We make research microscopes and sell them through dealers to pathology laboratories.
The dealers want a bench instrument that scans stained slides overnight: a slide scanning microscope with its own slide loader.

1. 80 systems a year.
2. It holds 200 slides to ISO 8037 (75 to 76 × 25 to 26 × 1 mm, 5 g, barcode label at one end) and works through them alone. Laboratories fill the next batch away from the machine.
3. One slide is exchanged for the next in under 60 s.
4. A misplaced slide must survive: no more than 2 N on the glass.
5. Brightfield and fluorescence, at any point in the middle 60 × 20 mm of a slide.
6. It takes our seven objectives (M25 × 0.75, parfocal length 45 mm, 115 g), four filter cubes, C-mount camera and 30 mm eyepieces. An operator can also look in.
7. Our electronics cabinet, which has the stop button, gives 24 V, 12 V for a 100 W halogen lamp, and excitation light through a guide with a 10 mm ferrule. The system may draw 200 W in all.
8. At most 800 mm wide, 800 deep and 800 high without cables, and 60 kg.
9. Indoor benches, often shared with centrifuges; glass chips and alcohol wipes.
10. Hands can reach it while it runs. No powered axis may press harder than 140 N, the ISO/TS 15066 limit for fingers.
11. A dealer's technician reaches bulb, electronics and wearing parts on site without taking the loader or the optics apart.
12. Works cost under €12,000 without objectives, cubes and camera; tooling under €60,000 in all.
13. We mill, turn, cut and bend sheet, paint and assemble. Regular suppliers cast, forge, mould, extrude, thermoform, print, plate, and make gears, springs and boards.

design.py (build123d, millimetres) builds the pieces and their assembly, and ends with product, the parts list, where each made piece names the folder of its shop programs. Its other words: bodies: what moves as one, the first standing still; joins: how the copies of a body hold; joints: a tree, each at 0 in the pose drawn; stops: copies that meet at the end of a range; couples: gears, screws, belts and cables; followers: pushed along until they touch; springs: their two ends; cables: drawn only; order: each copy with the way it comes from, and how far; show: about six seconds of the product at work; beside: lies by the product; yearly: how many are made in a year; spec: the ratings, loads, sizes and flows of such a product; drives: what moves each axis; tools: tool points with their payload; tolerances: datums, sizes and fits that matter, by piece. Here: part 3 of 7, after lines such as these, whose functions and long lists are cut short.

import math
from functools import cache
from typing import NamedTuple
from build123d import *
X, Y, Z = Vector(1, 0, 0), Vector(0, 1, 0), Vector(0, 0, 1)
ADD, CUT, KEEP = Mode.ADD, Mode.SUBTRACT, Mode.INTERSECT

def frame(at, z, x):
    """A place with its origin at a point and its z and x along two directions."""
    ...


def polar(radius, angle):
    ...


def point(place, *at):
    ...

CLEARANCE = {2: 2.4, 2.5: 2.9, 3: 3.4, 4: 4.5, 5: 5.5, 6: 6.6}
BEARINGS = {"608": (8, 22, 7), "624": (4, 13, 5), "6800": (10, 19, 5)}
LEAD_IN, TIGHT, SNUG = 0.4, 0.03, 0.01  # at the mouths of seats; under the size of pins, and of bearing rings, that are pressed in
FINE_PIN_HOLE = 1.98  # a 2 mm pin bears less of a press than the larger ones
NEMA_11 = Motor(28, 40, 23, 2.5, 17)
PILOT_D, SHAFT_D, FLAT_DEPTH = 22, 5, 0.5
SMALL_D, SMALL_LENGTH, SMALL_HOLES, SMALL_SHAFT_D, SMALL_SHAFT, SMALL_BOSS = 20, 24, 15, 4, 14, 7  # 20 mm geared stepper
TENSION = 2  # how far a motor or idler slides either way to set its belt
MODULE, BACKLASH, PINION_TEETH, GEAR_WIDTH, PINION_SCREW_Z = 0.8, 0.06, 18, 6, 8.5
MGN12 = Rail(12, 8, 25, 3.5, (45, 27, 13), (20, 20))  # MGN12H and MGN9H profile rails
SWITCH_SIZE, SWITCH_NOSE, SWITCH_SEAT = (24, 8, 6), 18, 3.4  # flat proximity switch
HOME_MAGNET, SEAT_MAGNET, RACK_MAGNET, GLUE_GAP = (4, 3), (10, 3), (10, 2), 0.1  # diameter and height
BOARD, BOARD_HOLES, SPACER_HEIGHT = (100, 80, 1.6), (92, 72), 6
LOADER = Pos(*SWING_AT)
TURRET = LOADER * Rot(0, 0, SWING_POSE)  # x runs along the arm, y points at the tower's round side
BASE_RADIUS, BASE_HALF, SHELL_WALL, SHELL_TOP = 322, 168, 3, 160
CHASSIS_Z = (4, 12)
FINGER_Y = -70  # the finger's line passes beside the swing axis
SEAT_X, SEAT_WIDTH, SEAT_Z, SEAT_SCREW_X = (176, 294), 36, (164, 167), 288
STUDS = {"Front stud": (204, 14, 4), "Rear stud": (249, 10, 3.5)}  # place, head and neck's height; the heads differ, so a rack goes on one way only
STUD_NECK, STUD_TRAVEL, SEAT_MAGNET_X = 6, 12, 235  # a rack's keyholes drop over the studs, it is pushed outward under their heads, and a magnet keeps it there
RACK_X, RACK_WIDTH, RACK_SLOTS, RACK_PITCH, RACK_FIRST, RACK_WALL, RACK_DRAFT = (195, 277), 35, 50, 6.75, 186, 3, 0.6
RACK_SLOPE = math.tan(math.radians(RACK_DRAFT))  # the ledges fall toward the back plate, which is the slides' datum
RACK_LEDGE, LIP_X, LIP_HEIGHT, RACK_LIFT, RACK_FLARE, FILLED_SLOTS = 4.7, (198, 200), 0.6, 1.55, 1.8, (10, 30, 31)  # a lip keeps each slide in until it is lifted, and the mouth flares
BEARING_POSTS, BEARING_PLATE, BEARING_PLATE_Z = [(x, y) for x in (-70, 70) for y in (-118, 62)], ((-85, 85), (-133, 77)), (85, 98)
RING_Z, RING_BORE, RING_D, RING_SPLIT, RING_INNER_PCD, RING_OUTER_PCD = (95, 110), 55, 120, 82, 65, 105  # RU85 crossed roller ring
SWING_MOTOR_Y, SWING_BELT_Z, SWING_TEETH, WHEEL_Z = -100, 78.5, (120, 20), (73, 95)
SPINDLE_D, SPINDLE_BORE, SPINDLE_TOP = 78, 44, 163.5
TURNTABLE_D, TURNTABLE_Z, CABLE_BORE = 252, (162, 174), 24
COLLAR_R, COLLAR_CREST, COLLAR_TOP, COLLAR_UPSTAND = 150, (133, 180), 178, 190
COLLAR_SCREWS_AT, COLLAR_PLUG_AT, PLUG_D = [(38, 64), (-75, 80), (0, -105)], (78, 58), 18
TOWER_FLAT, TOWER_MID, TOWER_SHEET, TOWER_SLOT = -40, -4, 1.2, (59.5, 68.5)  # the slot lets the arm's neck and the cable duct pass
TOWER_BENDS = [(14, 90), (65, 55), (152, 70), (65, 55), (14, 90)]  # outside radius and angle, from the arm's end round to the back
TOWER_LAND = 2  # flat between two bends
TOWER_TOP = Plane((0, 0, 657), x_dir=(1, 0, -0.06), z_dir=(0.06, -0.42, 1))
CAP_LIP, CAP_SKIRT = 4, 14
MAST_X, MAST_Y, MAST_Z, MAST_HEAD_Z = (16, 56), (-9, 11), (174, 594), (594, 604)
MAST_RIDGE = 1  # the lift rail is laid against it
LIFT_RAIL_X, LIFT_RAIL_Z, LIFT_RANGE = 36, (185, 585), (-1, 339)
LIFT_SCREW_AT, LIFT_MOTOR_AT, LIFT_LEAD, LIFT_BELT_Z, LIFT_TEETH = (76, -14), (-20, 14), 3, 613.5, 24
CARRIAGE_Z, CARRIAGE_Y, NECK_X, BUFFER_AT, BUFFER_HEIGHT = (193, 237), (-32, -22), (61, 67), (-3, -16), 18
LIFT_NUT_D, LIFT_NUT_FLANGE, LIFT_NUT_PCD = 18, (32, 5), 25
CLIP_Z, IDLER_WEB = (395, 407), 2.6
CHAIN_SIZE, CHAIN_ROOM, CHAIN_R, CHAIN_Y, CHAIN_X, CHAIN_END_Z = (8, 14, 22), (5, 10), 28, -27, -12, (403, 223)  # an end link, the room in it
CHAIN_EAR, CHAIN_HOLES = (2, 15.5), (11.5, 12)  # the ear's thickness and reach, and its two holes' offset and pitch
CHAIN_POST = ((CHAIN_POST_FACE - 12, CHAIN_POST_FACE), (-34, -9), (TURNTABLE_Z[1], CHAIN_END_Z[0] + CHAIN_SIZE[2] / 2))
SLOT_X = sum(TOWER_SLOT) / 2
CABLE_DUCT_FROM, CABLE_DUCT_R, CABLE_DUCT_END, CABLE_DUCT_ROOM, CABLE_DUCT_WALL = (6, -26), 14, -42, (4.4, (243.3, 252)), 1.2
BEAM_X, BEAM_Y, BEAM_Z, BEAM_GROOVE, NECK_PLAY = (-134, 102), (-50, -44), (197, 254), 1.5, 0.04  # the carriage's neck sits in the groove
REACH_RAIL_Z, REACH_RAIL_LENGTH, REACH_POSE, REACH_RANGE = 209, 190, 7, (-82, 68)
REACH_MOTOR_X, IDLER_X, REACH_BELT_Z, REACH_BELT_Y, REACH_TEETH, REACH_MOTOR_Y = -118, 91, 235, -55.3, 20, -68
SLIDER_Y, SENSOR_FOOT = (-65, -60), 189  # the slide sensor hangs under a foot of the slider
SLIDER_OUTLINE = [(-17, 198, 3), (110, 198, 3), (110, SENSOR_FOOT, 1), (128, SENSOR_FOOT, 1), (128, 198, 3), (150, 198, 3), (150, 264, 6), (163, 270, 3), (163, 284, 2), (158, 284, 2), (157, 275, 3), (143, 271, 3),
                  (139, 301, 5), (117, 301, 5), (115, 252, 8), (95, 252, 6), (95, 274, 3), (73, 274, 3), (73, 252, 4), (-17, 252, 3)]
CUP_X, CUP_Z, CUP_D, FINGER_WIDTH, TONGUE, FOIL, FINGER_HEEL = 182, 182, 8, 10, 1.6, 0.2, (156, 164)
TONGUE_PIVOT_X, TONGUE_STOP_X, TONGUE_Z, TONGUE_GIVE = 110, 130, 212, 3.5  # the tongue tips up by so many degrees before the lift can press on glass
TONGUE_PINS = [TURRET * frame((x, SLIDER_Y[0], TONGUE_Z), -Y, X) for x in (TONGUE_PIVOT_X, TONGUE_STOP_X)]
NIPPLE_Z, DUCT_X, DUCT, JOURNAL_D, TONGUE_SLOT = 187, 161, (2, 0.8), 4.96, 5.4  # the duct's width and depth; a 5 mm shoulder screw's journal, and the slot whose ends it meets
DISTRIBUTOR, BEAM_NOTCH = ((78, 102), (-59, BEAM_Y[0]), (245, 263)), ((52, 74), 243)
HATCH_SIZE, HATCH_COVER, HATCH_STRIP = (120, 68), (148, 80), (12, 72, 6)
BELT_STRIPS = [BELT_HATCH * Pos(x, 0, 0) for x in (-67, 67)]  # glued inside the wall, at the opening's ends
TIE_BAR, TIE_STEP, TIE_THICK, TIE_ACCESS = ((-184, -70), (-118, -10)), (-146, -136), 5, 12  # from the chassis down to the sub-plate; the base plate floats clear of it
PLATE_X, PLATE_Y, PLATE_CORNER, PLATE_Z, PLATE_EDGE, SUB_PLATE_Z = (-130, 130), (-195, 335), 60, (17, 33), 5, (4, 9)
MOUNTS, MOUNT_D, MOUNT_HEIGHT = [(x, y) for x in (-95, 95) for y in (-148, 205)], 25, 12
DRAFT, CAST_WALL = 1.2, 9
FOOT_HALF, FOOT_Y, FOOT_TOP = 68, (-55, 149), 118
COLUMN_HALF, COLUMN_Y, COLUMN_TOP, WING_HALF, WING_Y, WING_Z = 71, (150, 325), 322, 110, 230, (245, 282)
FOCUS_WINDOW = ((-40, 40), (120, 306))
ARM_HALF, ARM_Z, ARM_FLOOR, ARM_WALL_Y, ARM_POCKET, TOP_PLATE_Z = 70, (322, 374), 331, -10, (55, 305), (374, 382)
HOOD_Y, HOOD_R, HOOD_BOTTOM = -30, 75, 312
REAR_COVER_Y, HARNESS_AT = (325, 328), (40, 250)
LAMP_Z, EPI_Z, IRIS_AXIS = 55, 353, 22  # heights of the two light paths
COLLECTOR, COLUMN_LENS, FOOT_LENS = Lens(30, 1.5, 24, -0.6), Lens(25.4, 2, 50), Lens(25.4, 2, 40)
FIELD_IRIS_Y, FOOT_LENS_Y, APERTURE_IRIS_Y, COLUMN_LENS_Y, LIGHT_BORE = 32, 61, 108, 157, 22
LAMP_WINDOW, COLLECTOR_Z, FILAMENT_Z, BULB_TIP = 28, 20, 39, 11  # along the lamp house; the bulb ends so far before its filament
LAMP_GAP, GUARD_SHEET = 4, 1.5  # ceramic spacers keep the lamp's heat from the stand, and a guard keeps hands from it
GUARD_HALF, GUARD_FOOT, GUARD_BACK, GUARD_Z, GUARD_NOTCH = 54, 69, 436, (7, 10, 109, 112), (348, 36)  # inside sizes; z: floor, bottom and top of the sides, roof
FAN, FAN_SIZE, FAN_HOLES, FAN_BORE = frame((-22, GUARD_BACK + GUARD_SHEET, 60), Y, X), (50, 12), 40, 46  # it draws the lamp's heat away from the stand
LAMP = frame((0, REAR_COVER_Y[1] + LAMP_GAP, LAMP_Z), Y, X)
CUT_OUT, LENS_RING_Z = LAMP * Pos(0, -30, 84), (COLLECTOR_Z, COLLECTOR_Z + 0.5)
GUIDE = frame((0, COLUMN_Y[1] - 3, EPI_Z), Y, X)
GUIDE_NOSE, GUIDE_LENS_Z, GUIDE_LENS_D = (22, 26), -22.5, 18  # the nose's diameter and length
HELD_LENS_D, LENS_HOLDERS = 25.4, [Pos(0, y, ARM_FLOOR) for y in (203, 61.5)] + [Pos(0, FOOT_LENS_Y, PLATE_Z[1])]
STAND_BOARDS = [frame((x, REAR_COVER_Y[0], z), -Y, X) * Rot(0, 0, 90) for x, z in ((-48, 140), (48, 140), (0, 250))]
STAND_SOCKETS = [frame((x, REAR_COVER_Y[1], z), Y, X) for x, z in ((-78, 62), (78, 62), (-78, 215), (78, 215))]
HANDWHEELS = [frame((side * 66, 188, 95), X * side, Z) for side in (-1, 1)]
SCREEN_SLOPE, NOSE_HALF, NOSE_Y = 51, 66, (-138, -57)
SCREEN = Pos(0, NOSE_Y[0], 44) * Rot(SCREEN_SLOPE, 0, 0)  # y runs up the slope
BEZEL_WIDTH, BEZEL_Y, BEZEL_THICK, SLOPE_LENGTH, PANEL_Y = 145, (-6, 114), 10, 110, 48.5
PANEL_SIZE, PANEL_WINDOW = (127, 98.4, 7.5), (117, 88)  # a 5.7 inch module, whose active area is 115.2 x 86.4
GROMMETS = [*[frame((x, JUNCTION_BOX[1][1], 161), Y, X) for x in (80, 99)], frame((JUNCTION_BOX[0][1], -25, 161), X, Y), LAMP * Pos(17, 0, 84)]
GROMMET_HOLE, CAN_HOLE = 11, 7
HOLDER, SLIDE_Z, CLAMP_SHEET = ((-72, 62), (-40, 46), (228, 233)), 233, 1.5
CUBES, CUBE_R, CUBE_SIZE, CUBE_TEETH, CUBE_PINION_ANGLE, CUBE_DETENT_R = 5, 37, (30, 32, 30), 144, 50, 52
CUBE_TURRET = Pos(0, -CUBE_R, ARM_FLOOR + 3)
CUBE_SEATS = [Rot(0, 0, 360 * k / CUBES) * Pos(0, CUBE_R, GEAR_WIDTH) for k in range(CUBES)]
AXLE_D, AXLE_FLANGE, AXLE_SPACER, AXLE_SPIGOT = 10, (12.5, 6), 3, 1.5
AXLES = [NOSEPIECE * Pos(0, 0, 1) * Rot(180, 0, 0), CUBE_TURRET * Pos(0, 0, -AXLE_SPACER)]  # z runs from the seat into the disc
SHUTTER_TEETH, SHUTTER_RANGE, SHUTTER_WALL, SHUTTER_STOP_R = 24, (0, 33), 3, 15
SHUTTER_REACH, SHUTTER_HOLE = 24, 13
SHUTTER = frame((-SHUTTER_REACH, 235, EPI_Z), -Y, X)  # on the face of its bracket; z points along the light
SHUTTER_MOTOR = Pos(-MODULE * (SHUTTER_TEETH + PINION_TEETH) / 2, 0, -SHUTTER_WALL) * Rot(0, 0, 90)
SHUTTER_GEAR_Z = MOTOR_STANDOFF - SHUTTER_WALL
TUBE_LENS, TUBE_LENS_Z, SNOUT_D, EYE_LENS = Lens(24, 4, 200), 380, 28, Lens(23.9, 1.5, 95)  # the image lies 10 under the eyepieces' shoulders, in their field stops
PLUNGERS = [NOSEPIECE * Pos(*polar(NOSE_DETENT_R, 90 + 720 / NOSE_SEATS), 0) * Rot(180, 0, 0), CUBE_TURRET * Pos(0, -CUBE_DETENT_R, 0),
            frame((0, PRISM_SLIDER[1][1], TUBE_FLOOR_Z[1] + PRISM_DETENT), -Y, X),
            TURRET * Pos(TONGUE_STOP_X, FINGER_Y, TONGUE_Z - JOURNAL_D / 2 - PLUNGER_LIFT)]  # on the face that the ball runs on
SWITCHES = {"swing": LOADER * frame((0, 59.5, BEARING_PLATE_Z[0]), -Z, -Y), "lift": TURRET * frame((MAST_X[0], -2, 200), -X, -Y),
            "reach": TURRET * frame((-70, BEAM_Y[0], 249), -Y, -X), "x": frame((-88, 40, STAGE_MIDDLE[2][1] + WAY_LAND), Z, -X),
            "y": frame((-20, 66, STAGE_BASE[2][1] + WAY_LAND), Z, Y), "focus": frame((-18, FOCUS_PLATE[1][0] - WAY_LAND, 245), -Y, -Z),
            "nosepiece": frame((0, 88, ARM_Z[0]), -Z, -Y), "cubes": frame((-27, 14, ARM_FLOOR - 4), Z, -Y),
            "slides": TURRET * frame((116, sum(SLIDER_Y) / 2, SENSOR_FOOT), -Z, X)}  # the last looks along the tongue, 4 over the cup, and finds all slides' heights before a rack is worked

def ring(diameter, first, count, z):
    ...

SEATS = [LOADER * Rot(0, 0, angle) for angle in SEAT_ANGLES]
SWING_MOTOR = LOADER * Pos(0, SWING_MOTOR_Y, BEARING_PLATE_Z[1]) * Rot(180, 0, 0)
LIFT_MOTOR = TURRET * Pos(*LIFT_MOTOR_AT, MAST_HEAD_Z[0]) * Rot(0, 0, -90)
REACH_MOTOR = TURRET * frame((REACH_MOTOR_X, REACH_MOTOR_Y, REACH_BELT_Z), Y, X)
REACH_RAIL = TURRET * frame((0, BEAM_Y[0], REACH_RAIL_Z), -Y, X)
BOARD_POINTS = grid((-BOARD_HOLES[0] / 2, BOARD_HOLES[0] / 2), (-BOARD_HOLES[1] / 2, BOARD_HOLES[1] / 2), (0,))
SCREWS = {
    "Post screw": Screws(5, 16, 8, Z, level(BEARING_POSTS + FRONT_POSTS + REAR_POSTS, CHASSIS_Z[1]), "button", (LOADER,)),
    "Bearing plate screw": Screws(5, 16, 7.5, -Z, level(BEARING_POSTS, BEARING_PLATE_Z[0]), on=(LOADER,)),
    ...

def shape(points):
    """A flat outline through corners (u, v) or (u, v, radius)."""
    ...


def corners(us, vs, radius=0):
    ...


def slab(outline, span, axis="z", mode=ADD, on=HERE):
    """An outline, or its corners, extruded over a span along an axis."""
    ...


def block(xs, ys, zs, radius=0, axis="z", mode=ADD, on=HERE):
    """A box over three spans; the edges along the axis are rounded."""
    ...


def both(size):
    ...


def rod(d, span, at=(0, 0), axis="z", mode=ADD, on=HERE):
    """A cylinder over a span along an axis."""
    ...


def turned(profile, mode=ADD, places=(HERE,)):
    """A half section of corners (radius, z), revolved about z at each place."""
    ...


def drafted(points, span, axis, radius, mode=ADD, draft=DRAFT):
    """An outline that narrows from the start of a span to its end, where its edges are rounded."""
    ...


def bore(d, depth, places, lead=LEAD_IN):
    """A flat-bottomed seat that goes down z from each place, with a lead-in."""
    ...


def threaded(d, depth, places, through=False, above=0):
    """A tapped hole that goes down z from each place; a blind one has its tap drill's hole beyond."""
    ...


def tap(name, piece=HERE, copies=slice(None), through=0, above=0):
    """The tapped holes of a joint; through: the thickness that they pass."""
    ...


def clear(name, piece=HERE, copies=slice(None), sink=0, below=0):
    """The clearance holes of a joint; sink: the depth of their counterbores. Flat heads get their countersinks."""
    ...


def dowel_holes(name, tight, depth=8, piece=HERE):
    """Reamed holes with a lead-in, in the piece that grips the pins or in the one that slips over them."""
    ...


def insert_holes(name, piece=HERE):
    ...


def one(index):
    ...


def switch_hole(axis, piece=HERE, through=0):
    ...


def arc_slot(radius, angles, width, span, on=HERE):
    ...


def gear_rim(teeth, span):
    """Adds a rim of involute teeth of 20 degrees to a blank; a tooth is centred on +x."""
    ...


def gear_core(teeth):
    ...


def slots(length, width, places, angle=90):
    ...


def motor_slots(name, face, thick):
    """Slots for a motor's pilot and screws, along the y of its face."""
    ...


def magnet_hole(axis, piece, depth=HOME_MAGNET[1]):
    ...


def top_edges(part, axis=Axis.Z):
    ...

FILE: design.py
@cache
def make_belt_cover_strip():
    width, length, thick = HATCH_STRIP
    with BuildPart() as strip:
        block(both(width), both(length), (-SHELL_WALL - thick, -SHELL_WALL), 2)
        tap("Belt cover screw", LOADER * BELT_STRIPS[0], one(0), through=thick)
    return strip.part


@cache
def make_rack_seat():
    with BuildPart() as seat:
        block(SEAT_X, (FINGER_Y - SEAT_WIDTH / 2, FINGER_Y + SEAT_WIDTH / 2), SEAT_Z, 3)
        for name in ("Seat screw", "Seat nose screw"):
            clear(name, SEATS[0], one(0))
        rod(CLEARANCE[4], SEAT_Z, [(x, FINGER_Y) for x, *_ in STUDS.values()], mode=CUT)
        rod(SEAT_MAGNET[0] + 2 * GLUE_GAP, SEAT_Z, (SEAT_MAGNET_X, FINGER_Y), mode=CUT)
    return seat.part


RACK_TOP, RACK_FLOOR = RACK_FIRST + RACK_SLOTS * RACK_PITCH + 2, SEAT_Z[1] + RACK_WALL
RACK_GATE_Z = (SEAT_Z[1] + RACK_TOP) / 2  # the back plate is notched there for what is left of the gate


def rack_section(x, lip=0):
    """The room between two rows of fifty ledges; it narrows by the draft from the back."""
    less = (RACK_X[1] - x) * RACK_SLOPE
    wall = RACK_WIDTH / 2 - RACK_WALL - less
    side = [(wall, RACK_FLOOR + less)]
    for k in range(RACK_SLOTS):
        low, high = RACK_FIRST + k * RACK_PITCH - 1 - less, RACK_FIRST + k * RACK_PITCH + less + lip
        side += [(wall, low), (wall - RACK_LEDGE, low), (wall - RACK_LEDGE, high), (wall, high)]
    side.append((wall, RACK_TOP - less))
    return [(FINGER_Y + y, z) for y, z in side] + [(FINGER_Y - y, z) for y, z in reversed(side)]


@cache
def rack_inside():
    with BuildPart() as inside:
        drafted(rack_section(RACK_X[1]), (RACK_X[1], LIP_X[1]), "x", 0, draft=RACK_DRAFT)
        slab(rack_section(LIP_X[1], LIP_HEIGHT), LIP_X, "x")
    return inside.part


@cache
def rack_mouth():
    less = (RACK_X[1] - LIP_X[1]) * RACK_SLOPE
    half = RACK_WIDTH / 2 - RACK_WALL - less
    with BuildPart() as mouth:
        loft([Pos(x, FINGER_Y, 0) * Plane.YZ.location * shape(corners(both(2 * (half + flare)), (RACK_FLOOR + less - flare / 3, RACK_TOP - less + flare / 3)))
              for x, flare in ((RACK_X[0], RACK_FLARE), (LIP_X[0], 0))], ruled=True)
    return mouth.part


@cache
def rack_underside():
    """Two keyholes through the floor, and the magnet's pocket. The front keyhole's end is the rack's stop."""
    low, high = SEAT_Z[1], RACK_FLOOR + 1
    with BuildPart() as cores:
        for (x, head, _), spare in zip(STUDS.values(), (0, 0.4)):
            r = head / 2 + 0.5
            turned([(0, low), (r + 1, low), (r, low + 1), (r - 0.05, high), (0, high)], places=[Pos(x + STUD_TRAVEL, FINGER_Y, 0)])
            length = STUD_TRAVEL + STUD_NECK + spare
            slab(slots(length, STUD_NECK + 0.2, [(x + (STUD_TRAVEL - spare) / 2, FINGER_Y)], 0), (low, high))
        rod(RACK_MAGNET[0] + 2 * GLUE_GAP, (low, low + RACK_MAGNET[1]), (SEAT_MAGNET_X, FINGER_Y))
    return cores.part


def rack_outline():
    return corners((FINGER_Y - RACK_WIDTH / 2, FINGER_Y + RACK_WIDTH / 2), (SEAT_Z[1] - 5, RACK_TOP + RACK_WALL), 3)


@cache
def make_rack():
    with BuildPart() as rack:
        drafted(rack_outline(), RACK_X[::-1], "x", 0, draft=RACK_DRAFT)
        block(both(800), both(400), (0, SEAT_Z[1]), mode=CUT)
        add([rack_inside(), rack_mouth(), rack_underside()], mode=CUT)
    return rack.part


@cache
def make_rack_back():
    with BuildPart() as back:
        slab(rack_outline(), (RACK_X[1], RACK_X[1] + RACK_WALL), "x")
        block(both(800), both(400), (0, SEAT_Z[1] + 0.3), mode=CUT)
        slab(slots(10, 7, [(FINGER_Y + side * RACK_WIDTH / 2, RACK_GATE_Z) for side in (-1, 1)]), (RACK_X[1], RACK_X[1] + RACK_WALL), "x", CUT)
    return back.part


@cache
def make_tie_bar():
    (left, right), ys = TIE_BAR
    high, low = CHASSIS_Z[1], SUB_PLATE_Z[1]
    with BuildPart() as bar:
        block(*TIE_BAR, (low, high + TIE_THICK), 6)
        block((left, TIE_STEP[0]), ys, (low, high), mode=CUT)
        block((TIE_STEP[1], right), ys, (low + TIE_THICK, high + TIE_THICK), mode=CUT)
        clear("Tie screw")
        clear("Plate screw")
    return bar.part


@cache
def make_motor_board():
    with BuildPart() as board:
        block(both(BOARD[0]), both(BOARD[1]), (0, BOARD[2]))
        rod(3.2, (0, BOARD[2]), [p[:2] for p in BOARD_POINTS], mode=CUT)
    return board.part


# ---------------------------------------------------------------- loader: swing
@cache
def make_bearing_plate():
    low, high = BEARING_PLATE_Z
    with BuildPart() as plate:
        block(*BEARING_PLATE, BEARING_PLATE_Z, 12)
        bore(RING_D + 0.04, high - RING_Z[0], [Pos(0, 0, high)])
        rod(RING_SPLIT + 6, BEARING_PLATE_Z, mode=CUT)
        motor_slots("Swing motor screw", LOADER.inverse() * SWING_MOTOR, high - low)
        block(both(17), (BEARING_PLATE[1][0] - 1, SWING_MOTOR_Y), BEARING_PLATE_Z, mode=CUT)  # the motor's way out, with its pulley on
        clear("Bearing plate screw", LOADER, sink=6)
        tap("Ring screw", LOADER, through=10)
        switch_hole("swing", LOADER)
    return plate.part


@cache
def make_spindle():
    r, spigot, low = SPINDLE_D / 2 - 0.02, RING_BORE / 2 - 0.02, RING_Z[1]
    with BuildPart() as spindle:
        turned([(SPINDLE_BORE / 2, low - 3), (spigot - 0.5, low - 3), (spigot, low - 2.5), (spigot, low), (r, low), (r, SPINDLE_TOP - 0.5), (r - 0.5, SPINDLE_TOP), (SPINDLE_BORE / 2, SPINDLE_TOP)])
        clear("Spindle screw", TURRET)
    return spindle.part


@cache
def make_turntable():
    low, high = TURNTABLE_Z
    with BuildPart() as table:
        rod(TURNTABLE_D, TURNTABLE_Z)
        bore(SPINDLE_D, SPINDLE_TOP - low, [Pos(0, 0, low) * Rot(180, 0, 0)])
        bore(CABLE_BORE, high - low, [Pos(0, 0, high)], 1)
        bore(BEARINGS["608"][1] - SNUG, BEARINGS["608"][2], [Pos(*LIFT_SCREW_AT, high)])
        rod(17, TURNTABLE_Z, LIFT_SCREW_AT, mode=CUT)
        clear("Spindle screw", TURRET, sink=6)
        clear("Mast screw", TURRET, sink=8)
        clear("Chain post screw", TURRET, sink=8)
        dowel_holes("Mast pin", True, high - low + 1, TURRET)
        tap("Collar screw", TURRET, through=high - low)
        threaded(4, high - low, [Pos(*BUFFER_AT, high)], True)
    return table.part


def tower_edge(inset):
    """The tower's outline as a line, from the flat side at the arm's end round to the flat side again."""
    radii, turn, run = [(r - inset, angle) for r, angle in TOWER_BENDS], 0, Vector(0, 0)
    steps = []
    for k, (r, angle) in enumerate(radii):
        centre = run + Vector(polar(r, turn + 90))
        mid, end = (centre + Vector(polar(r, turn - 90 + angle * part)) for part in (0.5, 1))
        steps.append((run, mid, end))
        turn += angle
        run = end + Vector(polar(TOWER_LAND, turn))
    start = Vector(TOWER_MID - steps[-1][2].X / 2, TOWER_FLAT + inset)
    with BuildLine() as edge:
        for a, mid, b in steps:
            ThreePointArc(start + a, start + mid, start + b)
        for before, after in zip(steps, steps[1:] + steps[:1]):
            Line(start + before[2], start + after[0])
    return edge.wire()


@cache
def tower_outline(inset=0):
    return Sketch([Face(tower_edge(inset))])


@cache
def make_collar():
    crest, low = COLLAR_CREST, SHELL_TOP + 2
    inner = TOWER_SHEET + 0.2
    with BuildPart() as collar:
        turned([(0, TURNTABLE_Z[1]), (crest[0] - 1, TURNTABLE_Z[1]), (COLLAR_R - 4, low), (COLLAR_R, low), (COLLAR_R, low + 2.5, 3), (crest[0] + 1, crest[1] + 0.6, 5),
                (crest[0] - 16, COLLAR_TOP, 20), (0, COLLAR_TOP)])
        slab(tower_outline(0), (COLLAR_TOP, crest[1] + 1), mode=CUT)
        slab(tower_outline(inner), (COLLAR_TOP, COLLAR_UPSTAND))
        slab(tower_outline(inner + 3), (TURNTABLE_Z[1], COLLAR_UPSTAND), mode=CUT)
        for x, y, _ in SCREWS["Tower foot screw"].at:
            block((x - 6, x + 6), (y, y + 8), (COLLAR_TOP, COLLAR_UPSTAND))
        insert_holes("Tower foot screw", TURRET)
        clear("Collar screw", TURRET)
        rod(14, (TURNTABLE_Z[1], COLLAR_TOP + 1), COLLAR_PLUG_AT, mode=CUT)
    return collar.part


def above_tower(drop):
    """Cuts off what stands higher than the tower's slanted top, less a drop."""
    block(both(400), both(400), (-drop, 200), mode=CUT, on=TOWER_TOP.location)


@cache
def make_tower_cover():
    with BuildPart() as cover:
        slab(tower_outline(), (COLLAR_TOP, 720))
        slab(tower_outline(TOWER_SHEET), (COLLAR_TOP, 720), mode=CUT)
        block(TOWER_SLOT, (TOWER_FLAT - 1, TOWER_FLAT + 5), (COLLAR_TOP, 720), mode=CUT)
        above_tower(CAP_LIP + 0.5)
        for name in ("Tower foot screw", "Tower head screw", "Tower cap screw"):
            clear(name, TURRET)
    return cover.part


@cache
def make_tower_cap():
    inner = TOWER_SHEET + 0.2
    with BuildPart() as skirt:
        slab(tower_outline(inner), (590, 720))
        slab(tower_outline(inner + 2.5), (590, 720), mode=CUT)
        for x, y, _ in SCREWS["Tower cap screw"].at:
            block((x - 6, x + 6), (y, y + 8), (590, 720))
        block(both(400), both(400), (-CAP_LIP - CAP_SKIRT, -CAP_LIP + 0.5), mode=KEEP, on=TOWER_TOP.location)
    with BuildPart() as cap:
        slab(tower_outline(), (590, 720))
        block(both(400), both(400), (-CAP_LIP, 0), mode=KEEP, on=TOWER_TOP.location)
        fillet(top_edges(cap, Axis((0, 0, 0), TOWER_TOP.z_dir)), 2)
        add(skirt.part)
        insert_holes("Tower cap screw", TURRET)
    return cap.part


# ---------------------------------------------------------------- loader: lift and reach
@cache
def make_mast():
    with BuildPart() as mast:
        block(MAST_X, MAST_Y, MAST_Z)
        block((MAST_X[0], LIFT_RAIL_X - MGN12.width / 2), (MAST_Y[0] - MAST_RIDGE, MAST_Y[0]), MAST_Z)
        dowel_holes("Mast pin", False, piece=TURRET)
        for name in ("Mast screw", "Mast head screw", "Lift rail screw", "Cable clip screw"):
            tap(name, TURRET)
        switch_hole("lift", TURRET)
    return mast.part


@cache
def make_mast_head():
    low, high = MAST_HEAD_Z
    flat = TOWER_FLAT + TOWER_SHEET
    with BuildPart() as head:
        slab([(-46, flat, 5), (92, flat, 8), (92, 0, 10), (50, 22, 20), (4, 39, 10), (-46, 39, 8)], MAST_HEAD_Z)
        bore(BEARINGS["608"][1] - SNUG, BEARINGS["608"][2], [Pos(*LIFT_SCREW_AT, high)])
        rod(17, MAST_HEAD_Z, LIFT_SCREW_AT, mode=CUT)
        motor_slots("Lift motor screw", TURRET.inverse() * LIFT_MOTOR, high - low)
        clear("Mast head screw", TURRET, sink=6)
        tap("Tower head screw", TURRET)
        threaded(4, high - low, [Pos(*BUFFER_AT, high)], True)
    return head.part


@cache
def make_lift_carriage():
    (back, front), end = CARRIAGE_Y, BEAM_Y[1] - BEAM_GROOVE
    tail, lug = CHAIN_X + CHAIN_SIZE[0] / 2, CHAIN_Y + CHAIN_EAR[1]  # the lug takes the chain's end, and meets the buffers
    with BuildPart() as carriage:
        slab([(tail, back, 1), (NECK_X[0], back, 5.5), (NECK_X[0], end, 0.4), (NECK_X[1], end, 0.4), (NECK_X[1], back, 5.5), (91, back, 8), (91, 4, 12),
              (61, 4, 5), (61, front, 5.5), (tail + 10, front, 5.5), (tail + 10, lug, 2), (tail, lug, 1)], CARRIAGE_Z)
        bore(LIFT_NUT_D, CARRIAGE_Z[1] - CARRIAGE_Z[0], [Pos(*LIFT_SCREW_AT, CARRIAGE_Z[1])])
        clear("Carriage screw", TURRET, sink=10)
        tap("Lift nut screw", TURRET)
        tap("Beam screw", TURRET)
        tap("Chain screw", TURRET, one(1), through=16)
        tap("Cable duct screw", TURRET)
        magnet_hole("lift", TURRET, front - back)
    return carriage.part


@cache
def make_chain_post():
    with BuildPart() as bar:
        block(*CHAIN_POST)
        tap("Chain post screw", TURRET)
        tap("Chain screw", TURRET, one(0), through=12)
    return bar.part


def duct_plan(width):
    """Along the carriage, round the lift screw, and out through the tower's slot."""
    (x, y), r = CABLE_DUCT_FROM, CABLE_DUCT_R
    sides = [[(x, y + side), (SLOT_X + side, y + side, r + side), (SLOT_X + side, CABLE_DUCT_END)] for side in (-width / 2, width / 2)]
    return sides[0] + sides[1][::-1]


@cache
def make_cable_duct():
    """Cable and hose are pressed in through the slit in its top. It moves with them, and keeps them from the screw and the slot's edges."""
    (width, (low, high)), wall, (x, y), top = CABLE_DUCT_ROOM, CABLE_DUCT_WALL, CABLE_DUCT_FROM, CARRIAGE_Z[1]
    with BuildPart() as duct:
        slab(duct_plan(width + 2 * wall), (top, high + wall))
        block((16, 40), (CARRIAGE_Y[0] - 2, y), (top, top + 3))
        block((16, 40), (CARRIAGE_Y[0] - 2, CARRIAGE_Y[0]), (top - 8.5, top))
        slab(duct_plan(width), (low, high), mode=CUT)
        slab(duct_plan(2.8), (high, high + wall), mode=CUT)
        clear("Cable duct screw", TURRET)
    return duct.part


def reach_stops():
    return [REACH_RAIL * Pos(side * (REACH_RAIL_LENGTH / 2 + 2), 0, 0) for side in (-1, 1)]


@cache
def make_beam():
    thick = BEAM_Y[1] - BEAM_Y[0]
    with BuildPart() as beam:
        block(BEAM_X, BEAM_Y, BEAM_Z, 4, "y")
        block(BEAM_NOTCH[0], BEAM_Y, (BEAM_NOTCH[1], BEAM_Z[1] + 10), 3.5, "y", CUT)  # cable way
        block((NECK_X[0] - NECK_PLAY, NECK_X[1] + NECK_PLAY), (BEAM_Y[1] - BEAM_GROOVE, BEAM_Y[1]), BEAM_Z, mode=CUT)
        tap("Distributor screw", TURRET, through=thick)
        clear("Beam screw", TURRET)
        clear("Reach motor screw", TURRET, sink=4)
        tap("Reach rail screw", TURRET, through=thick)
        switch_hole("reach", TURRET, thick)
        slab(slots(4.4 + 2 * TENSION, 4.4, [(IDLER_X, REACH_BELT_Z)], 0), BEAM_Y, "y", CUT)  # for the idler's stud
        slab(slots(10 + 2 * TENSION, 7.2, [(IDLER_X, REACH_BELT_Z)], 0), (BEAM_Y[0] + IDLER_WEB, BEAM_Y[1]), "y", CUT)  # keeps its nut from turning
        rod(4 - TIGHT, BEAM_Y, [(side * (REACH_RAIL_LENGTH / 2 + 2), REACH_RAIL_Z) for side in (-1, 1)], "y", CUT)
    return beam.part


@cache
def make_reach_motor_mount():
    half = NEMA_11.side / 2 + 2
    with BuildPart() as mount:
        block(both(2 * half), both(2 * half), (0, BEAM_Y[0] - REACH_MOTOR_Y), 4)
        bore(PILOT_D + 0.1, 20, [Rot(180, 0, 0)])
        block((0, half), (-8.5, 8.5), (8.5, 20), mode=CUT)  # the belt's way out
        clear("Reach motor screw", REACH_MOTOR)
    return mount.part


@cache
def make_slider():
    thick = SLIDER_Y[1] - SLIDER_Y[0]
    with BuildPart() as slider:
        slab(SLIDER_OUTLINE, SLIDER_Y, "y")
        clear("Slider screw", TURRET)
        clear("Belt clamp screw", TURRET)
        magnet_hole("reach", TURRET, thick)
        for name in ("Reader screw", "Valve screw"):
            tap(name, TURRET, through=thick)
        switch_hole("slides", TURRET)
        threaded(3, thick, [TURRET.inverse() * place for place in TONGUE_PINS], True)
    return slider.part


@cache
def make_finger():
    """A lever whose thin blade reaches between two slides. The vacuum runs to the cup in a groove that a foil closes."""
    low, (back, front), tip = CUP_Z + 1 + FOIL, FINGER_HEEL, CUP_X + 6
    tail, belly, radius = TONGUE_PIVOT_X - 7, TONGUE_Z - 14, TONGUE_STOP_X - TONGUE_PIVOT_X
    inset = math.degrees((TONGUE_SLOT - JOURNAL_D) / 2 / radius)
    with BuildPart() as finger:
        slab([(back, low), (tip, low), (tip, low + TONGUE), (front, low + TONGUE, 3.5), (front, TONGUE_Z + 7, 8), (tail, TONGUE_Z + 7, 6), (tail, TONGUE_Z - 7, 6),
              (TONGUE_STOP_X - 8, belly, 6), (back, belly, 3.5)], (FINGER_Y - FINGER_WIDTH / 2, FINGER_Y + FINGER_WIDTH / 2), "y")
        pivot_face = TURRET.inverse() * TONGUE_PINS[0]
        rod(5, (0, FINGER_WIDTH), mode=CUT, on=pivot_face)
        arc_slot(radius, (inset - TONGUE_GIVE, -inset), TONGUE_SLOT, (0, FINGER_WIDTH), pivot_face)
        rod(5, (belly, TONGUE_Z - 1.2), (TONGUE_STOP_X, FINGER_Y), mode=CUT)  # for the plunger that presses the blade down
        turned([(0, 0), (1, 0), (1, DUCT_X + 1 - back), (0, DUCT_X + 1.6 - back)], CUT, [frame((back, FINGER_Y, NIPPLE_Z), X, Y)])
        rod(1.5, (low, NIPPLE_Z), (DUCT_X, FINGER_Y), mode=CUT)
        slab(slots(CUP_X - DUCT_X + DUCT[0], DUCT[0], [((CUP_X + DUCT_X) / 2, FINGER_Y)], 0), (low, low + DUCT[1]), mode=CUT)
    return finger.part

@cache
def make_tongue_foil():
    span = (CUP_Z + 1, CUP_Z + 1 + FOIL)
    with BuildPart() as foil:
        block((FINGER_HEEL[0], CUP_X + 6), (FINGER_Y - FINGER_WIDTH / 2, FINGER_Y + FINGER_WIDTH / 2), span, 1)
        rod(1.5, span, (CUP_X, FINGER_Y), mode=CUT)
    return foil.part


# ---------------------------------------------------------------- microscope: plates and stand
@cache
def make_sub_plate():
    with BuildPart() as plate:
        block(PLATE_X, PLATE_Y, SUB_PLATE_Z, PLATE_CORNER)
        clear("Mount screw")
        tap("Plate screw", through=SUB_PLATE_Z[1] - SUB_PLATE_Z[0])
    return plate.part


def mount_places():
    return [Pos(x, y, SUB_PLATE_Z[1] + MOUNT_HEIGHT) * Rot(180, 0, 0) for x, y in MOUNTS]


@cache
def make_base_plate():
    with BuildPart() as plate:
        block(PLATE_X, PLATE_Y, PLATE_Z, PLATE_CORNER)
        fillet(top_edges(plate), PLATE_EDGE)
        rod(MOUNT_D + 3, (PLATE_Z[0], SUB_PLATE_Z[1] + MOUNT_HEIGHT), MOUNTS, mode=CUT)
        threaded(5, 7, mount_places())
        rod(TIE_ACCESS, PLATE_Z, [p[:2] for p in SCREWS["Plate screw"].at], mode=CUT)  # the tie bar's screws stand free in these
        dowel_holes("Column pin", True)
        for name in ("Rest screw", "Column screw", "Foot screw", "Nose screw", "Mirror screw", "Opener post screw"):
            clear(name, sink=10)
        tap("Iris screw", copies=slice(0, 2))
        tap("Lens holder screw", copies=one(2))
    return plate.part


@cache
def make_rest():
    """Lands on the sub-plate before the rubber mounts are crushed."""
    with BuildPart() as rest:
        block((-24, 24), (-180, -144), (PLATE_Z[0] - 6, PLATE_Z[0]), 4)
        tap("Rest screw", through=6)
    return rest.part


@cache
def foot_hollow(stock):
    inside = CAST_WALL + 1 - stock * math.tan(math.radians(DRAFT))
    with BuildPart() as hollow:
        drafted(corners(both(2 * (FOOT_HALF - inside)), (FOOT_Y[0] + inside, FOOT_Y[1] - inside), 8), (PLATE_Z[1] - stock, FOOT_TOP - CAST_WALL), "z", 4)
    return hollow.part


def foot_outside(stock):
    grow = stock * math.tan(math.radians(DRAFT))
    with BuildPart() as foot:
        drafted(corners(both(2 * (FOOT_HALF + grow)), (FOOT_Y[0] - grow, FOOT_Y[1] + grow), 12), (PLATE_Z[1] - stock, FOOT_TOP), "z", 6)
    return foot.part


@cache
def make_foot():
    with BuildPart() as foot:
        add(foot_outside(0))
        add(foot_hollow(0), mode=CUT)
        rod(62, (FOOT_TOP - 1.5, FOOT_TOP), mode=CUT)
        rod(40, (FOOT_TOP - CAST_WALL, FOOT_TOP), mode=CUT)
        rod(LIGHT_BORE, (FOOT_Y[1] - 14, FOOT_Y[1]), (0, LAMP_Z), "y", CUT)
        rod(14, (FOOT_Y[1] - 14, FOOT_Y[1]), (38, LAMP_Z + 5), "y", CUT)
        rod(14, (FOOT_Y[0], FOOT_Y[0] + 14), (38, LAMP_Z + 5), "y", CUT)
        tap("Foot screw")
    return foot.part


def wing_outline(inset, low):
    half, (edge, root) = WING_HALF - inset, (z - 1.35 * inset for z in WING_Z)
    return [(-half, low, 8), (half, low, 8), (half, edge + inset, 12), (COLUMN_HALF - 22, root + 20, 8), (22 - COLUMN_HALF, root + 20, 8), (-half, edge + inset, 12)]


@cache
def column_hollow(stock):
    """Open at the back, with a window in front for the focus drive."""
    back, grow = COLUMN_Y[1] + stock, stock * math.tan(math.radians(DRAFT))
    low, high, inside = PLATE_Z[1], COLUMN_TOP, CAST_WALL - grow
    (left, right), (bottom, top) = FOCUS_WINDOW
    with BuildPart() as hollow:
        drafted(corners(both(2 * (COLUMN_HALF - inside)), (low + 7 - grow, high - 7 + grow), 10), (back, COLUMN_Y[0] + 10), "y", 4)
        drafted(wing_outline(inside, low + 7.5 - grow), (back, WING_Y + CAST_WALL), "y", 4)
        drafted(corners((left - 0.5, right + 0.5), (bottom - 0.5, top + 0.5), 10), (COLUMN_Y[0] + 16, COLUMN_Y[0] - 20), "y", 0, draft=2)
    return hollow.part


def column_outside(stock):
    """Its top and bottom are cast with draft and milled square."""
    front, back = COLUMN_Y[0] - stock, COLUMN_Y[1] + stock
    extra = 2 + (back - front) * math.tan(math.radians(DRAFT))
    grow = stock * math.tan(math.radians(DRAFT))
    with BuildPart() as column:
        drafted(corners(both(2 * (COLUMN_HALF + grow)), (PLATE_Z[1] - extra, COLUMN_TOP + extra), 6), (back, front), "y", 0)
        drafted(wing_outline(-grow, PLATE_Z[1] - extra + 0.5), (back, WING_Y), "y", 5)
        fillet([e for e in column.edges() if abs(e.center().Y - WING_Y) < 0.01 and abs(e.center().X) < COLUMN_HALF and e.length > 200], 3)
    return column.part


@cache
def make_column():
    with BuildPart() as column:
        add(column_outside(0))
        add(column_hollow(0), mode=CUT)
        block(both(300), COLUMN_Y, (PLATE_Z[1], COLUMN_TOP), mode=KEEP)
        rod(LIGHT_BORE, (COLUMN_Y[0], COLUMN_Y[0] + 14), (0, LAMP_Z), "y", CUT)
        rod(COLUMN_LENS.d + GLUE_GAP, (COLUMN_Y[0], COLUMN_LENS_Y), (0, LAMP_Z), "y", CUT)
        rod(14, (COLUMN_Y[0], COLUMN_Y[0] + 12), (38, LAMP_Z + 5), "y", CUT)
        rod(22, (COLUMN_TOP - 12, COLUMN_TOP), HARNESS_AT, mode=CUT)
        for place in HANDWHEELS:
            rod(48, (0, 6), mode=CUT, on=place)
            rod(24.5, (-12, 0), mode=CUT, on=place)
        tap("Encoder screw", through=10)
        for name in ("Column screw", "Arm screw", "Focus plate screw"):
            tap(name, through=12)
        tap("Rear cover screw")
        for name, tight in (("Column pin", False), ("Arm pin", True), ("Focus plate pin", True)):
            dowel_holes(name, tight, 12)
    return column.part


@cache
def make_rear_cover():
    half, low = COLUMN_HALF, PLATE_Z[1] + 0.5
    side = [(WING_HALF, low, 3), (WING_HALF, WING_Z[0], 12), (half, WING_Z[1], 6), (half, COLUMN_TOP - 0.5, 3)]
    with BuildPart() as cover:
        slab(side + [(-x, z, r) for x, z, r in reversed(side)], REAR_COVER_Y, "y")
        clear("Rear cover screw")
        clear("Lamp house screw")
        tap("Lamp guard screw", through=3)
        rod(LAMP_WINDOW, REAR_COVER_Y, (0, LAMP_Z), "y", CUT)
        rod(12.2, REAR_COVER_Y, [(p.position.X, p.position.Z) for p in STAND_SOCKETS], "y", CUT)
        threaded(3, 3, [board * Pos(*p) for board in STAND_BOARDS for p in BOARD_POINTS], True)
        slab(slots(12, 4, [(10 * k, 309) for k in range(-5, 6)]), REAR_COVER_Y, "y", CUT)  # vents
    return cover.part


@cache
def arm_casting(stock=0):
    """A trough whose floor runs on as a round tongue under the cube turret."""
    low, high, back = ARM_Z[0] - stock, ARM_Z[1] + stock, COLUMN_Y[1]
    half = ARM_HALF
    floor = ARM_FLOOR + 2
    with BuildPart() as arm:
        grow = stock * math.tan(math.radians(DRAFT))
        drafted(corners(both(2 * (half + grow)), (ARM_WALL_Y - grow, back + grow), 5), (low, high), "z", 0)
        tongue = ARM_HALF - 0.5 + grow
        drafted([(-tongue, HOOD_Y - tongue, tongue - 0.5), (tongue, HOOD_Y - tongue, tongue - 0.5), (tongue, 20), (-tongue, 20)], (low, floor), "z", 0)
        room = ARM_HALF - CAST_WALL - 0.5 + grow
        drafted(corners(both(2 * room), (ARM_WALL_Y - 40, back - CAST_WALL - 3 + grow), 8), (high, floor), "z", 3, CUT)
    return arm.part


def arm_pocket():
    half, back = ARM_POCKET
    return [(-90, -120), (90, -120), (90, ARM_WALL_Y - 2), (half, ARM_WALL_Y - 2), (half, back, 9), (-half, back, 9), (-half, ARM_WALL_Y - 2), (-90, ARM_WALL_Y - 2)]


@cache
def make_arm():
    floor = ARM_FLOOR - ARM_Z[0]
    with BuildPart() as arm:
        add(arm_casting())
        slab(arm_pocket(), (ARM_FLOOR, ARM_Z[1]), mode=CUT)
        rod(24, (ARM_Z[0], ARM_FLOOR), mode=CUT)
        rod(22, (ARM_Z[0], ARM_FLOOR), HARNESS_AT, mode=CUT)
        rod(12, (ARM_Z[0], ARM_FLOOR), (45, 105), mode=CUT)
        bore(AXLE_D, 2, [AXLES[1]])
        tap("Axle screw", copies=one(1), through=floor - 2)
        rod(5, (ARM_Z[0], ARM_FLOOR), (0, -CUBE_R - CUBE_DETENT_R), mode=CUT)
        clear("Arm screw", sink=6)
        clear("Carrier screw", sink=6)
        for name in ("Cube motor mount screw", "Shutter bracket screw"):
            tap(name, through=floor)
        tap("Lens holder screw", copies=slice(0, 2), through=floor)
        tap("Iris screw", copies=slice(2, 4), through=floor)
        for name in ("Arm pin", "Carrier pin"):
            dowel_holes(name, False, floor + 1)
        switch_hole("nosepiece", through=floor)
        x, y, z = SWITCHES["cubes"].position
        block((x - 5, x + 5), (y - SWITCH_NOSE - 5, y + 22), (z, ARM_FLOOR), 4.5, mode=CUT)  # the switch lies under the disc
        switch_hole("cubes", through=z - ARM_Z[0])
        front = CUBE_TURRET * Rot(0, 0, 180) * CUBE_SEATS[0]
        rod(7.5, (ARM_Z[0], ARM_FLOOR), [tuple(point(front, *p))[:2] for p in SCREWS["Cube screw"].at], mode=CUT)  # the key's way to the cube at the front
        rod(7, (ARM_Z[0], ARM_FLOOR), tuple(point(PLUNGERS[0], 0, 0, -31))[:2], mode=CUT)  # and to the nosepiece's plunger
        tap("Top plate screw")
        tap("Hood screw", through=10, above=2)
        rod(36, (0, 5), mode=CUT, on=GUIDE)
        rod(GUIDE_NOSE[0] + 0.1, (-12, 0), mode=CUT, on=GUIDE)
        tap("Guide screw", through=12)
    return arm.part


@cache
def make_top_plate():
    with BuildPart() as plate:
        with BuildSketch(Plane.XY.offset(TOP_PLATE_Z[0])):
            add(shape([(-ARM_HALF, HOOD_Y), (ARM_HALF, HOOD_Y), (ARM_HALF, COLUMN_Y[1], 6), (-ARM_HALF, COLUMN_Y[1], 6)]))
            with Locations((0, HOOD_Y)):
                Circle(ARM_HALF)
        extrude(amount=TOP_PLATE_Z[1] - TOP_PLATE_Z[0])
        rod(SNOUT_D + 2, TOP_PLATE_Z, mode=CUT)
        clear("Top plate screw", sink=5)
        tap("Tube seat screw", through=8)
    return plate.part


@cache
def make_hood():
    inner, top = ARM_HALF + 0.4, TOP_PLATE_Z[1]
    section = [(inner - 7, HOOD_BOTTOM), (HOOD_R - 3, HOOD_BOTTOM), (HOOD_R, HOOD_BOTTOM + 4, 3), (HOOD_R, top - 8, 4), (inner + 1.2, top), (inner, top), (inner, HOOD_BOTTOM + 9), (inner - 7, HOOD_BOTTOM + 9)]
    with BuildPart() as hood:
        revolve(Pos(0, HOOD_Y, 0) * Plane.XZ.location * shape(section), Axis((0, HOOD_Y, 0), -Z), 180)
        for side in (-1, 1):
            slab([(side * p[0], *p[1:]) for p in section], (HOOD_Y, 16), "y")
        for place in SCREWS["Hood screw"].on:
            rod(9, (0.55, 2), on=place)  # a pad that bears on the arm's drafted side
        clear("Hood screw")
    return hood.part


@cache
def make_nose():
    """The wedge that carries the screen in front of the foot."""
    (front, back), low = NOSE_Y, PLATE_Z[1]
    start = SCREEN.position.Z
    top = point(SCREEN, 0, SLOPE_LENGTH, 0)
    with BuildPart() as nose:
        slab([(front, low), (back, low), (back, top.Z, 3), (top.Y, top.Z), (front, start, 3)], both(2 * NOSE_HALF), "x")
        lower, upper = point(SCREEN, 0, 6, -4), point(SCREEN, 0, SLOPE_LENGTH - 3, -4)
        slab([(lower.Y, low), (back + 1, low), (back + 1, upper.Z), (upper.Y, upper.Z), (lower.Y, lower.Z)], both(2 * NOSE_HALF - 8), "x", CUT)
        for x, y, _ in SCREWS["Nose screw"].at:
            block(sorted((x - math.copysign(6, x), math.copysign(NOSE_HALF - 2, x))), (y - 6, y + 6), (low, low + 12))
        insert_holes("Nose screw")
        block((-30, 30), (25, 65), (-5, 0), 4, mode=CUT, on=SCREEN)
        clear("Bezel screw")
    return nose.part


@cache
def make_bezel():
    width, thick = BEZEL_WIDTH, BEZEL_THICK
    with BuildPart() as bezel:
        block(both(width), BEZEL_Y, (0, thick), 6)
        fillet(top_edges(bezel), 2)
        block(both(width), (PANEL_Y + PANEL_SIZE[1] / 2 + 3, BEZEL_Y[1]), (thick - 2, thick + 3), 6)  # brow
        block(both(PANEL_SIZE[0] + 0.6), (PANEL_Y - PANEL_SIZE[1] / 2 - 0.3, PANEL_Y + PANEL_SIZE[1] / 2 + 0.3), (thick - PANEL_SIZE[2], thick), mode=CUT)
        block((-30, 30), (25, 65), (0, thick), 4, mode=CUT)
        insert_holes("Bezel screw", SCREEN)
    return bezel.part


@cache
def make_screen_frame():
    with BuildPart() as rim:
        block(both(PANEL_SIZE[0] + 8), both(PANEL_SIZE[1] + 5), (0, 1), 3)
        block(both(PANEL_WINDOW[0]), both(PANEL_WINDOW[1]), (0, 1), 1, mode=CUT)
    return rim.part


@cache
def make_handwheel():
    with BuildPart() as wheel:
        turned([(0, 25), (3.02, 25), (3.02, 8), (30, 8), (32, 10), (32, 24), (29, 27), (20, 27), (19, 37), (17, 39), (0, 39)])
        tap("Handwheel screw", HANDWHEELS[0], one(0))
    return wheel.part


# ---------------------------------------------------------------- microscope: light
MIRROR = Pos(0, 0, LAMP_Z) * Rot(-45, 0, 0) * Pos(0, 0, -3)


@cache
def make_mirror_mount():
    low, high = point(MIRROR, 0, 20, 0), point(MIRROR, 0, -18, 0)
    with BuildPart() as mount:
        slab([(high.Y, PLATE_Z[1]), (low.Y, PLATE_Z[1]), (low.Y, low.Z), (high.Y, high.Z)], both(30), "x")
        tap("Mirror screw")
    return mount.part


@cache
def make_field_ring():
    with BuildPart() as holder:
        turned([(15, -6), (19.5, -6), (19.95, -5.5), (19.95, 0), (30, 0), (30, 5), (28, 7), (17.5, 7), (17.05, 6.5), (17.05, 1), (15, 1)])
    return holder.part


@cache
def make_lamp_house():
    fins = [p for z in range(20, 76, 8) for p in ((42, z), (36, z), (36, z + 4), (42, z + 4))]
    window, seat = LAMP_WINDOW / 2, (COLLECTOR.d + GLUE_GAP) / 2
    shoulder = COLLECTOR_Z - COLLECTOR.thickness(window)
    with BuildPart() as house:
        turned([(window, 0), (21.5, 0), (21.5, 16), (42, 16), *fins, (42, 80), (25, 80), (25, COLLECTOR_Z + 3), (seat, COLLECTOR_Z + 3), (seat, shoulder), (window, shoulder)])
        tap("Lamp house screw", LAMP)
        tap("Lamp cap screw", LAMP)
    return house.part


@cache
def make_lamp_cap():
    with BuildPart() as cap:
        turned([(0, 78), (24.4, 78), (24.9, 78.5), (24.9, 80), (42, 80), (42, 83), (41, 84), (0, 84)])
        rod(6, (78, 84), mode=CUT)
        rod(7, (78, 84), [p[:2] for p in ring(34, 0, 8, 0)], mode=CUT)  # vents
        rod(GROMMET_HOLE, (-6, 0), mode=CUT, on=LAMP.inverse() * GROMMETS[3])
        clear("Lamp cap screw", LAMP)
        threaded(4, 4, [LAMP.inverse() * CUT_OUT], True)
    return cap.part


GUARD_SIDE_VENTS = (48, 5, [(352 + 12 * k, 62) for k in range(7)])  # length, width and places (y, z)
GUARD_ROOF_VENTS = (72, 5, [(10 * k, 384) for k in range(-4, 5)])  # places (x, y)
GUARD_ROOF = (GUARD_HALF - 3, REAR_COVER_Y[1] + 2)  # its half width, and where it ends; the floor is as wide


@cache
def make_lamp_guard():
    """A sheet box round the lamp house; its floor shields the bench, and the fan on its back draws air in at the vents and past the fins."""
    t, half, back, wall, (floor, low, high, roof) = GUARD_SHEET, GUARD_HALF, GUARD_BACK, REAR_COVER_Y[1], GUARD_Z
    inside = [(GUARD_FOOT, wall, 0), (half, wall, 2 * t), (half, back, t)]
    outside = [(GUARD_FOOT, wall + t, 0), (half + t, wall + t, t), (half + t, back + t, 2 * t)]
    with BuildPart() as guard:
        slab(inside + [(-x, y, r) for x, y, r in inside[::-1] + outside] + outside[::-1], (low, high))
        for start, z, out, end in ((high, roof, t, GUARD_ROOF[1]), (low, floor, -t, GUARD_NOTCH[0])):
            slab([(back, start), (back, z, t), (end, z), (end, z + out), (back + t, z + out, 2 * t), (back + t, start)], both(2 * GUARD_ROOF[0]), "x")
        block(both(200), (wall, GUARD_NOTCH[0]), (low, GUARD_NOTCH[1]), mode=CUT)  # clears the base plate and lets the lamp's cable out, so the guard draws off without it
        slab(slots(*GUARD_SIDE_VENTS), both(200), "x", CUT)
        slab(slots(*GUARD_ROOF_VENTS), (roof, roof + t), mode=CUT)
        rod(FAN_BORE, (-t, 0), mode=CUT, on=FAN)
        clear("Lamp guard screw")
        clear("Fan screw")
    return guard.part


@cache
def make_guide_socket():
    """Takes the 5 mm light guide's 10 mm ferrule, and holds the first lens at its distance from it."""
    (d, length), seat = GUIDE_NOSE, (GUIDE_LENS_D + GLUE_GAP) / 2
    with BuildPart() as socket:
        turned([(seat, -length), (d / 2 - LEAD_IN, -length), (d / 2, LEAD_IN - length), (d / 2, 0), (17.5, 0), (17.5, 4), (9, 4), (9, 21), (8, 22), (5.05, 22), (5.05, -4), (seat - 0.7, -4),
                (seat - 0.7, GUIDE_LENS_Z), (seat, GUIDE_LENS_Z)])
        clear("Guide screw", GUIDE)
        tap("Guide clamp screw", GUIDE)
    return socket.part


@cache
def make_lens_holder():
    side = [(26, 0), (26, 4), (16, 4, 3.2), (16, IRIS_AXIS + 16, 12)]
    with BuildPart() as holder:
        slab(side + [(-x, *rest) for x, *rest in reversed(side)], both(8), "y")
        bore(HELD_LENS_D + GLUE_GAP, 4, [frame((0, -4, IRIS_AXIS), -Y, X)])
        rod(HELD_LENS_D - 1.8, both(8), (0, IRIS_AXIS), "y", CUT)
        clear("Lens holder screw", LENS_HOLDERS[0], one(0), sink=6)
    return holder.part


def shutter_stops():
    """Two pins that the blade's 6 mm stem meets."""
    side = math.degrees(math.asin(4 / SHUTTER_STOP_R))
    return [polar(SHUTTER_STOP_R, angle) for angle in (SHUTTER_RANGE[0] - side, SHUTTER_RANGE[1] + side)]


SHUTTER_SPRING = ((1, -14), (-27, -14))  # on the blade's tail and on the bracket; it pulls the blade shut
BLADE_Z = (0.6, 1.6)  # close behind the hole, before the beam spreads


@cache
def make_shutter_bracket():
    low = ARM_FLOOR - EPI_Z
    with BuildPart() as bracket:
        block((-30.5, 33), (low, 17), (-SHUTTER_WALL, 0))
        block((-4, 26), (low, low + 4), (-17, -SHUTTER_WALL))
        rod(SHUTTER_HOLE, (-SHUTTER_WALL, 0), (SHUTTER_REACH, 0), mode=CUT)
        rod(SMALL_BOSS + 0.1, (-SHUTTER_WALL, 0), (SHUTTER_MOTOR.position.X, 0), mode=CUT)
        clear("Small motor screw", SHUTTER, one(2))
        clear("Shutter bracket screw", SHUTTER)
        rod(3, (-SHUTTER_WALL, 0), [(0, 0), SHUTTER_SPRING[1]], mode=CUT)
        rod(FINE_PIN_HOLE, (-SHUTTER_WALL, 0), shutter_stops(), mode=CUT)
    return bracket.part


@cache
def make_shutter_gear():
    tip, low = gear_core(SHUTTER_TEETH), SHUTTER_GEAR_Z - GEAR_WIDTH
    with BuildPart() as gear:
        turned([(2.5, 0.1), (3.95, 0.1), (3.95, BLADE_Z[1]), (6, BLADE_Z[1]), (6, low), (tip, low), (tip, SHUTTER_GEAR_Z), (2.5, SHUTTER_GEAR_Z)])
        gear_rim(SHUTTER_TEETH, (low, SHUTTER_GEAR_Z))
    return gear.part


@cache
def make_shutter_blade():
    with BuildPart() as blade:
        with BuildSketch(Plane.XY.offset(BLADE_Z[0])):
            Circle(6.5)
            add(shape(corners((0, SHUTTER_REACH), (-3, 3))))
            with Locations((SHUTTER_REACH, 0)):
                Circle(SHUTTER_HOLE / 2 + 0.5)
            tail = Vector(SHUTTER_SPRING[0])
            with Locations(tail / 2):
                SlotCenterToCenter(tail.length, 6, math.degrees(math.atan2(tail.Y, tail.X)))
            Circle(4, mode=CUT)
            with Locations(tail):
                Circle(FINE_PIN_HOLE / 2, mode=CUT)
        extrude(amount=BLADE_Z[1] - BLADE_Z[0])
    return blade.part


@cache
def pivot(length, thread, head):
    """A shoulder screw: its journal stands on z = 0."""
    with BuildPart() as pin:
        turned([(0, -thread), (1.1, -thread), (1.5, 0.4 - thread), (1.5, -1), (1.1, -1), (1.1, 0), (JOURNAL_D / 2, 0), (JOURNAL_D / 2, length), (head / 2, length), (head / 2, length + 1.2),
                (head / 2 - 0.3, length + 1.5), (0, length + 1.5)])
        block((-head, head), (-0.5, 0.5), (length + 0.8, length + 1.5), mode=CUT)
    return pin.part


def make_shutter_pivot():
    return pivot(SHUTTER_GEAR_Z + 0.1, 4, 7)


def make_clamp_pivot():
    return pivot(CLAMP_SHEET + 0.15, 4, 11)


def make_tongue_screw():
    return pivot(FINGER_WIDTH + 0.2, 4, 9)
